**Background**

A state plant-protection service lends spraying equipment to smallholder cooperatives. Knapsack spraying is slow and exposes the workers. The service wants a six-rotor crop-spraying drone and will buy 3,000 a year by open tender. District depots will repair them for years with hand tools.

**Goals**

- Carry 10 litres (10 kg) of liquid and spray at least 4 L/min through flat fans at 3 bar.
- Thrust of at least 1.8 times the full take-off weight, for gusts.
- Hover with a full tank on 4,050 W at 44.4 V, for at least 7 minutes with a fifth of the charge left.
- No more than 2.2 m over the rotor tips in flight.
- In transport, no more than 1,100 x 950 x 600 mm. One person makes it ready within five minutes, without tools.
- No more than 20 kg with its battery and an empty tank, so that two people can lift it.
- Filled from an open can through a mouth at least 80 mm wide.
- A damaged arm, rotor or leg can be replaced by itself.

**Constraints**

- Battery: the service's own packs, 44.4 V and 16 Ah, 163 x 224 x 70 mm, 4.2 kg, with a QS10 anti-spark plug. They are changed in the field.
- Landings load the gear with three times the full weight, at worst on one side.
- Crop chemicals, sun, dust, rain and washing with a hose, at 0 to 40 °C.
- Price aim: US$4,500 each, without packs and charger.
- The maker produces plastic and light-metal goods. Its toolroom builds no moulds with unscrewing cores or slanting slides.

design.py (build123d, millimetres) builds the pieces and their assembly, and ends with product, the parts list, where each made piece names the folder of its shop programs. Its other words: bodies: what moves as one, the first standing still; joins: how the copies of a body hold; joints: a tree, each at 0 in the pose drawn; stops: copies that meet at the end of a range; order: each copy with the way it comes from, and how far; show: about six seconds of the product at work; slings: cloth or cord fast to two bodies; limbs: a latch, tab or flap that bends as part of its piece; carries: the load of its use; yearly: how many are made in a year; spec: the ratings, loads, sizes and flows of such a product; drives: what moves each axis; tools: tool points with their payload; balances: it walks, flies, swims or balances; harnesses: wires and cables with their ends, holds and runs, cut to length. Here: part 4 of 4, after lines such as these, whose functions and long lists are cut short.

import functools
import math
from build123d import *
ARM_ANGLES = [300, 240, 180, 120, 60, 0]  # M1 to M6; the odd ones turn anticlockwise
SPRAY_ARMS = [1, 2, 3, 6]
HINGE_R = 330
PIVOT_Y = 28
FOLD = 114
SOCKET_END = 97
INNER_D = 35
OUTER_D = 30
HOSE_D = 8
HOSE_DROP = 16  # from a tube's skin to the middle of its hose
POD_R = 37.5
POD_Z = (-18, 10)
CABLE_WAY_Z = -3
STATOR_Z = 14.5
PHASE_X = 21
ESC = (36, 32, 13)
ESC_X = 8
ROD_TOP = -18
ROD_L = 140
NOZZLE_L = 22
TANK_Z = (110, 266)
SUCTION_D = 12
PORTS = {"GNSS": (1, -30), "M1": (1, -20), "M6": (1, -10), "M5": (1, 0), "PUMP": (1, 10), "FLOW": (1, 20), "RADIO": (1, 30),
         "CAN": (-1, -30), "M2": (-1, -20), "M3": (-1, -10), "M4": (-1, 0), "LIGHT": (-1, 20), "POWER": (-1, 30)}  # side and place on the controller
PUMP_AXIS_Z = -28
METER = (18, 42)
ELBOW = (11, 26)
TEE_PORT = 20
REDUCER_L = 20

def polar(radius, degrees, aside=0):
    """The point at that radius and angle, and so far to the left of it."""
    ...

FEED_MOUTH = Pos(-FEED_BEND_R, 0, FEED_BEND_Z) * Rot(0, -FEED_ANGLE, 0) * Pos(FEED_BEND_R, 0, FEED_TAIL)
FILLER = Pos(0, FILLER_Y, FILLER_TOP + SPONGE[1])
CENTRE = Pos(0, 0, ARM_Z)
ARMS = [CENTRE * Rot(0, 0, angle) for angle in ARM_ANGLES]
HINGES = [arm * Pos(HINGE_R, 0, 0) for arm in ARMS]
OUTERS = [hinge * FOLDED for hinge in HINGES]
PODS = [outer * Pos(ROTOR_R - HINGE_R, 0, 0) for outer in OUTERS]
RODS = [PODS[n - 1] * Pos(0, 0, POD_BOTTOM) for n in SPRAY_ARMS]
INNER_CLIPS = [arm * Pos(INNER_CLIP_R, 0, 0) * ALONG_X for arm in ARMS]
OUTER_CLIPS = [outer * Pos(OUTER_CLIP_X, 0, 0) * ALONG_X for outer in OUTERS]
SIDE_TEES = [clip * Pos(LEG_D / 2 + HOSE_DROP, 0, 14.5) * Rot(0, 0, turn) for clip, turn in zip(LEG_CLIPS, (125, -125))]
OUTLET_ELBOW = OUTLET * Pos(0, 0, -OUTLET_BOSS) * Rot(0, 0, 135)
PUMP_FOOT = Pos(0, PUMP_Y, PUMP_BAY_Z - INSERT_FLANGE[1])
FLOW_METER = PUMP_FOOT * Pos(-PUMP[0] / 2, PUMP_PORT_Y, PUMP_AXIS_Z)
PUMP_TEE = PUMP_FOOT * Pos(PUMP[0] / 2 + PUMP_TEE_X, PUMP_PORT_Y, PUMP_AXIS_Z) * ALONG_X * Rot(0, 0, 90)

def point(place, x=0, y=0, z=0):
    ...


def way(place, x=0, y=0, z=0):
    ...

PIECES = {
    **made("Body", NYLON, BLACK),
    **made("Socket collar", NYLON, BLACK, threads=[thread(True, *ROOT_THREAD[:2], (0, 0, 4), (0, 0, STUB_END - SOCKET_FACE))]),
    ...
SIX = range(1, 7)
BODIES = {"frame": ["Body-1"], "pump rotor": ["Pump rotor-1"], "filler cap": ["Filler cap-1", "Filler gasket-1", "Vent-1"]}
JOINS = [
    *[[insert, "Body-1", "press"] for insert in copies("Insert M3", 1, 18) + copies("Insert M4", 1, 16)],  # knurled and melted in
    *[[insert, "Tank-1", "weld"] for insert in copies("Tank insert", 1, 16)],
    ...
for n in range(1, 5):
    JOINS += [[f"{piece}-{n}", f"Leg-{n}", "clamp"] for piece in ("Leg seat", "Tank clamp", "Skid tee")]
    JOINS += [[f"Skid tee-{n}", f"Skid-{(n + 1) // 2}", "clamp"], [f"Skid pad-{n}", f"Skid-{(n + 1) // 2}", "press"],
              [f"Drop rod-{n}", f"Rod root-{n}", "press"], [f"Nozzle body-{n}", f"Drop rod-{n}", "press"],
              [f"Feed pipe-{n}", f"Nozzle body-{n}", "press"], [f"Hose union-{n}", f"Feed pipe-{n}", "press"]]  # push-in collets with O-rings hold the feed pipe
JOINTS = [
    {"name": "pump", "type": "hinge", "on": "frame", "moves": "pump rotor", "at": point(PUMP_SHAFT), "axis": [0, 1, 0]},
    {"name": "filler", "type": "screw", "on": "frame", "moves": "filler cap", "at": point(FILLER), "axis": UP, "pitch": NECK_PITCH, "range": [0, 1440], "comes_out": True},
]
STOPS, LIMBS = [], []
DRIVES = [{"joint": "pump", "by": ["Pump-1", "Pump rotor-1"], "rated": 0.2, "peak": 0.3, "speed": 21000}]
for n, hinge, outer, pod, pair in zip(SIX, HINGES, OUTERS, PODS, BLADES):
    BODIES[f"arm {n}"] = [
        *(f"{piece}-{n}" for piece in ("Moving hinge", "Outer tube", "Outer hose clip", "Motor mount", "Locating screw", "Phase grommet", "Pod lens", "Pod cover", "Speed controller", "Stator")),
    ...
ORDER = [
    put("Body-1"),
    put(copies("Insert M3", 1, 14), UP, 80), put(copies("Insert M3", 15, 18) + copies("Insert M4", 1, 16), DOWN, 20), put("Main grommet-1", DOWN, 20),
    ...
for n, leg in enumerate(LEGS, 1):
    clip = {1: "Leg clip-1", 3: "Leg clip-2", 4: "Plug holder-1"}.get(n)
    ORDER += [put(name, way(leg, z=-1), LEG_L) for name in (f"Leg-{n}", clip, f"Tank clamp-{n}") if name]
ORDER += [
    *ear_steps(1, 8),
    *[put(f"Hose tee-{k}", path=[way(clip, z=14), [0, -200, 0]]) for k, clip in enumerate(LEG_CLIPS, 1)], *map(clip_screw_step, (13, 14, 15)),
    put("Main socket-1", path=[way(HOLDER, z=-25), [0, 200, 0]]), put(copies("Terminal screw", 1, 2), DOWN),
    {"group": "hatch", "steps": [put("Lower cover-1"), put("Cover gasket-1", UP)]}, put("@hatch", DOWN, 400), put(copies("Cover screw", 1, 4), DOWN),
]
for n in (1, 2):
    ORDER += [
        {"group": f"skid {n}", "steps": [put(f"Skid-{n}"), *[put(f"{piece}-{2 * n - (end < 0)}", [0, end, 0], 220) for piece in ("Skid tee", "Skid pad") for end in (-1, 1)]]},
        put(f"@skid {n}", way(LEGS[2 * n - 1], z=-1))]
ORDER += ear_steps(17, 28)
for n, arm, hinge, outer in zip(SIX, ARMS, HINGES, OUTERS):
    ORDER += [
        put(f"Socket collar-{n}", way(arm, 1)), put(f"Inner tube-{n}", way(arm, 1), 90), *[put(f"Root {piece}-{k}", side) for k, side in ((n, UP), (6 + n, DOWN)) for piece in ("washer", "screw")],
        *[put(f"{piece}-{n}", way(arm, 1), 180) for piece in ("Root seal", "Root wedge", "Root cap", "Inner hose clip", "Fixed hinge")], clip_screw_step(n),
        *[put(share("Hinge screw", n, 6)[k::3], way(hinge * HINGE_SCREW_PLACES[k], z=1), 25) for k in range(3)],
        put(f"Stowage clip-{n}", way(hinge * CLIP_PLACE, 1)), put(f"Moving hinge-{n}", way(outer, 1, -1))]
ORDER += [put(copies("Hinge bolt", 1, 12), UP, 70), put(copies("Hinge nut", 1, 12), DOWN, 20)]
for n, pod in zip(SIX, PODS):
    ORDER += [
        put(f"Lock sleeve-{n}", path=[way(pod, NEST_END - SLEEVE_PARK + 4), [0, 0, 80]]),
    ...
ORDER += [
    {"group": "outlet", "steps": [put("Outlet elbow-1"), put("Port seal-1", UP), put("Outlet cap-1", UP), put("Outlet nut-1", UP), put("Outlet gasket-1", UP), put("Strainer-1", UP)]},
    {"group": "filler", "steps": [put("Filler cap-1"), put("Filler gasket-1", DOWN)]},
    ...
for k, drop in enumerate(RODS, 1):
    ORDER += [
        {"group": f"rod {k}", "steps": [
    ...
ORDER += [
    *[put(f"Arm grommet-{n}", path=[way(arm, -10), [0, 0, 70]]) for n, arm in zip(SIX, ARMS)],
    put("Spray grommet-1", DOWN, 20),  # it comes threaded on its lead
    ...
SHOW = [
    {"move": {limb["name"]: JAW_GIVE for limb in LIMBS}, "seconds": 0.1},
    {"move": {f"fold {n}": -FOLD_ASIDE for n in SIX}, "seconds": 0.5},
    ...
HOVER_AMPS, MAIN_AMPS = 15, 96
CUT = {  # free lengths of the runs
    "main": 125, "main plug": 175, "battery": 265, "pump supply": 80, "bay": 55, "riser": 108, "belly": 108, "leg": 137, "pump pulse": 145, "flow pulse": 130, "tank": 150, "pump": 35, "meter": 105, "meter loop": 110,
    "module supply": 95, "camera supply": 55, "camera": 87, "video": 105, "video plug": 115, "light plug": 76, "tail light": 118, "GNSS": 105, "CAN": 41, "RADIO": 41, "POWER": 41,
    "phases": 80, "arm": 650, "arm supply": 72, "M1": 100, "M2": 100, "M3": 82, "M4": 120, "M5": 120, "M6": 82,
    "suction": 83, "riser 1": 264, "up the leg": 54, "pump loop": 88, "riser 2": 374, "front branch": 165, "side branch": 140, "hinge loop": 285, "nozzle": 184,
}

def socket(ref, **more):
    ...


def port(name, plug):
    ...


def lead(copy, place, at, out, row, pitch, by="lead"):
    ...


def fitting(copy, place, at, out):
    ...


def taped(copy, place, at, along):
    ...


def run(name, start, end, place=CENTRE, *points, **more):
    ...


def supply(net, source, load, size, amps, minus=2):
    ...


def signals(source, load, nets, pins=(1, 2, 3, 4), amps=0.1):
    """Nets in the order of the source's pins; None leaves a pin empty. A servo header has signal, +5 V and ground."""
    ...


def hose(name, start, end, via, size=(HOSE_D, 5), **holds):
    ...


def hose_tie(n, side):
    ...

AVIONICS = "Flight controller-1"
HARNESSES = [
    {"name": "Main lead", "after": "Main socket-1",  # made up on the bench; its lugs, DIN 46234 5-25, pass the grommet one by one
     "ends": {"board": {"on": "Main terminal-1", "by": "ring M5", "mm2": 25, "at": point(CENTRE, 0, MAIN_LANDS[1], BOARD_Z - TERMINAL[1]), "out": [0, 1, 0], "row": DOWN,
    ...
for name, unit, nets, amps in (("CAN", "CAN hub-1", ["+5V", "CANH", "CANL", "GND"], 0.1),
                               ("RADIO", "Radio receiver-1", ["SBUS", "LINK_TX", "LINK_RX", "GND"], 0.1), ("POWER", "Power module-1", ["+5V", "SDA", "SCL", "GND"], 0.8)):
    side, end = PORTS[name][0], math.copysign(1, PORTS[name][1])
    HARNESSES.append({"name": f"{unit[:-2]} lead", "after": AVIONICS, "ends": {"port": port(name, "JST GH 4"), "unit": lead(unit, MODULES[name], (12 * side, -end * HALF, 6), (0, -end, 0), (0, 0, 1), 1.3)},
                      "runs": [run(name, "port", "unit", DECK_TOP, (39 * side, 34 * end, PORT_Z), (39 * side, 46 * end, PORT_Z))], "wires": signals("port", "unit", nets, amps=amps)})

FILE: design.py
for n, arm, outer, pod in zip(SIX, ARMS, OUTERS, PODS):
    side, y = PORTS[f"M{n}"]
    through = [point(pod, -POD_R, 0, CABLE_WAY_Z), point(outer, 200), point(outer, 8), point(arm, HINGE_R + PIVOT_Y * math.sin(math.radians(FOLD / 2)), PIVOT_Y * (1 - math.cos(math.radians(FOLD / 2)))), point(arm, HINGE_R - 8), point(arm, 180)]
    HARNESSES += [
        {"name": f"Phases {n}", "after": f"Shaft clip-{n}",
         "ends": {"stator": lead(f"Stator-{n}", pod, (PHASE_X, 0, STATOR_Z - 2), (0, 0, -1), (0, 1, 0), 5), "driver": lead(f"Speed controller-{n}", pod, (-3, 6, POD_Z[0] + ESC[2] + 1.8), (0, -1, 0), (1, 0, 0), 4, "solder")},
         "runs": [run("phases", "driver", "stator", pod, (-3, -15, -1), (8, -27, -2), (19, -14, 0), (PHASE_X, -3, 4))], "wires": [[f"{phase}{n}", f"driver.{pin}", f"stator.{pin}", "AWG10 PTFE black", 26] for pin, phase in enumerate("UVW", 1)]},
        {"name": f"Arm lead {n}", "after": f"Mount screw-{2 * n}",  # the supply pair is twisted under its braid too, for the compass
         "ends": {"board": socket(f"J{n}", keyed=f"label M{n}"), "port": {**port(f"M{n}", "Dupont 3"), "after": AVIONICS}, "driver": lead(f"Speed controller-{n}", pod, (ESC_X - ESC[0] / 2, 0, -9), (-1, 0, 0), (0, 1, 0), 4.7)},
         "holds": {"root": {"by": f"Arm grommet-{n}", "at": point(arm, SOCKET_END), "along": way(arm, -1), "after": f"Arm grommet-{n}"}},
         "runs": [{"via": ["driver", CUT["arm"], *through, "root"], "cover": "braid"}, run("arm supply", "root", "board", arm, (80, 0, 5), (62, 0, 19), cover="twisted"),
                  run(f"M{n}", "root", "port", CENTRE, (*polar(78, ARM_ANGLES[n - 1], 0), 8), (side * 58, y + polar(30, ARM_ANGLES[n - 1])[1], 24))],
         "wires": supply("VBAT", "board", "driver", "AWG12", HOVER_AMPS) + signals("port", "driver", [f"PWM{n}", None, "GND"], (3, 4))}]
HARNESSES += [
    hose("Suction hose", fitting("Outlet elbow-1", OUTLET_ELBOW, (ELBOW[1], 0, -ELBOW[0]), (1, 0, 0)), fitting("Flow meter-1", FLOW_METER, (-METER[0], -METER[1], 0), (0, -1, 0)), [run("suction", "in", "out")], (SUCTION_D, 8)),
    hose("Riser hose 1", fitting("Pump tee-1", PUMP_TEE, (-TEE_PORT, 0, 0), (-1, 0, 0)), fitting("Hose tee-1", SIDE_TEES[0], (0, 0, -TEE_PORT - 3), (0, 0, -1)),
         [run("riser 1", "in", "leg", Pos(), (75, -35, 102), (150, -75, 145), (177, -80, 198)), run("up the leg", "leg", "out")], leg=hose_tie(1, -1)),
    hose("Riser hose 2", fitting("Pump tee-1", PUMP_TEE, (TEE_PORT, 0, 0), (1, 0, 0)), fitting("Hose tee-2", SIDE_TEES[1], (0, 0, -TEE_PORT - 3), (0, 0, -1)),
         [run("pump loop", "in", "pump", Pos(), (40, 90, 76)), run("riser 2", "pump", "leg", Pos(), (-70, 70, 72), (-115, -10, 120), (-155, -72, 148), (-177, -80, 198)), run("up the leg", "leg", "out")],
         leg=hose_tie(3, 1), pump=taped("Pump-1", PUMP_FOOT, (0, 20, PUMP_AXIS_Z - 22.2 - HOSE_D / 2), (-1, 0, 0)))]
for k, (n, drop, (tee, end)) in enumerate(zip(SPRAY_ARMS, RODS, ((1, -1), (2, -1), (2, 1), (1, 1))), 1):
    side = 1 if tee == 1 else -1
    rise = [(side * 95, -135, 312), (side * 98, -170, 362)] if end < 0 else [(side * 190, -22, 358)]
    HARNESSES.append(hose(
        f"Arm hose {n}", fitting(f"Hose tee-{tee}", SIDE_TEES[tee - 1], (end * TEE_PORT, 0, 0), (end, 0, 0)), fitting(f"Release ring-{k}", drop * FEED_MOUTH, (0, 0, REDUCER_L), (0, 0, 1)),
        [run("front branch" if end < 0 else "side branch", "in", "inner", Pos(), *rise), run("hinge loop", "inner", "outer", HINGES[n - 1], (-30, 2, -50), (8, 45, -60), (0, 105, -48)), run("nozzle", "outer", "out")],
        inner={"by": f"Inner hose clip-{n}", "at": point(INNER_CLIPS[n - 1], INNER_D / 2 + HOSE_DROP), "along": way(ARMS[n - 1], 1)},
        outer={"by": f"Outer hose clip-{n}", "at": point(OUTER_CLIPS[n - 1], OUTER_D / 2 + HOSE_DROP), "along": way(OUTERS[n - 1], 1)}))

product = {
    "name": "Folding six-rotor crop sprayer, 10 L",
    "yearly": 3000,
    "pieces": PIECES,
    "bodies": BODIES,
    "joins": JOINS,
    "joints": JOINTS,
    "stops": STOPS,
    "drives": DRIVES,
    "limbs": LIMBS,
    "slings": [["Cap tether-1", "frame", "filler cap"]],
    "tools": [{"on": "Tank-1", "at": [0, 0, sum(TANK_Z) / 2], "payload_kg": 10}],
    "carries": [{"on": ["Tank-1"], "newtons": 100}],
    "balances": True,
    "harnesses": HARNESSES,
    "order": ORDER,
    "show": SHOW,
    "spec": {
        "size": [945, 848, 500], "volts": 44.4, "watts": 4050,
        "grams": 15400,  # an estimate: with battery, tank empty
        "loads": [{"in": "Tank-1", "bar": 0.025}],  # the liquid's own head and the breather's opening pressure
        "flows": [
            {"of": "water", "bar": 0.025, "in": point(FILLER, z=-10), "out": point(OUTLET_ELBOW, ELBOW[1] - 2, 0, -ELBOW[0]), "bore": 2.5},
            {"of": "water", "bar": 3.5, "in": point(RODS[0] * FEED_MOUTH, z=REDUCER_L - 2), "out": point(RODS[0], z=ROD_TOP - ROD_L - NOZZLE_L - 23), "bore": 1.4}]},
}
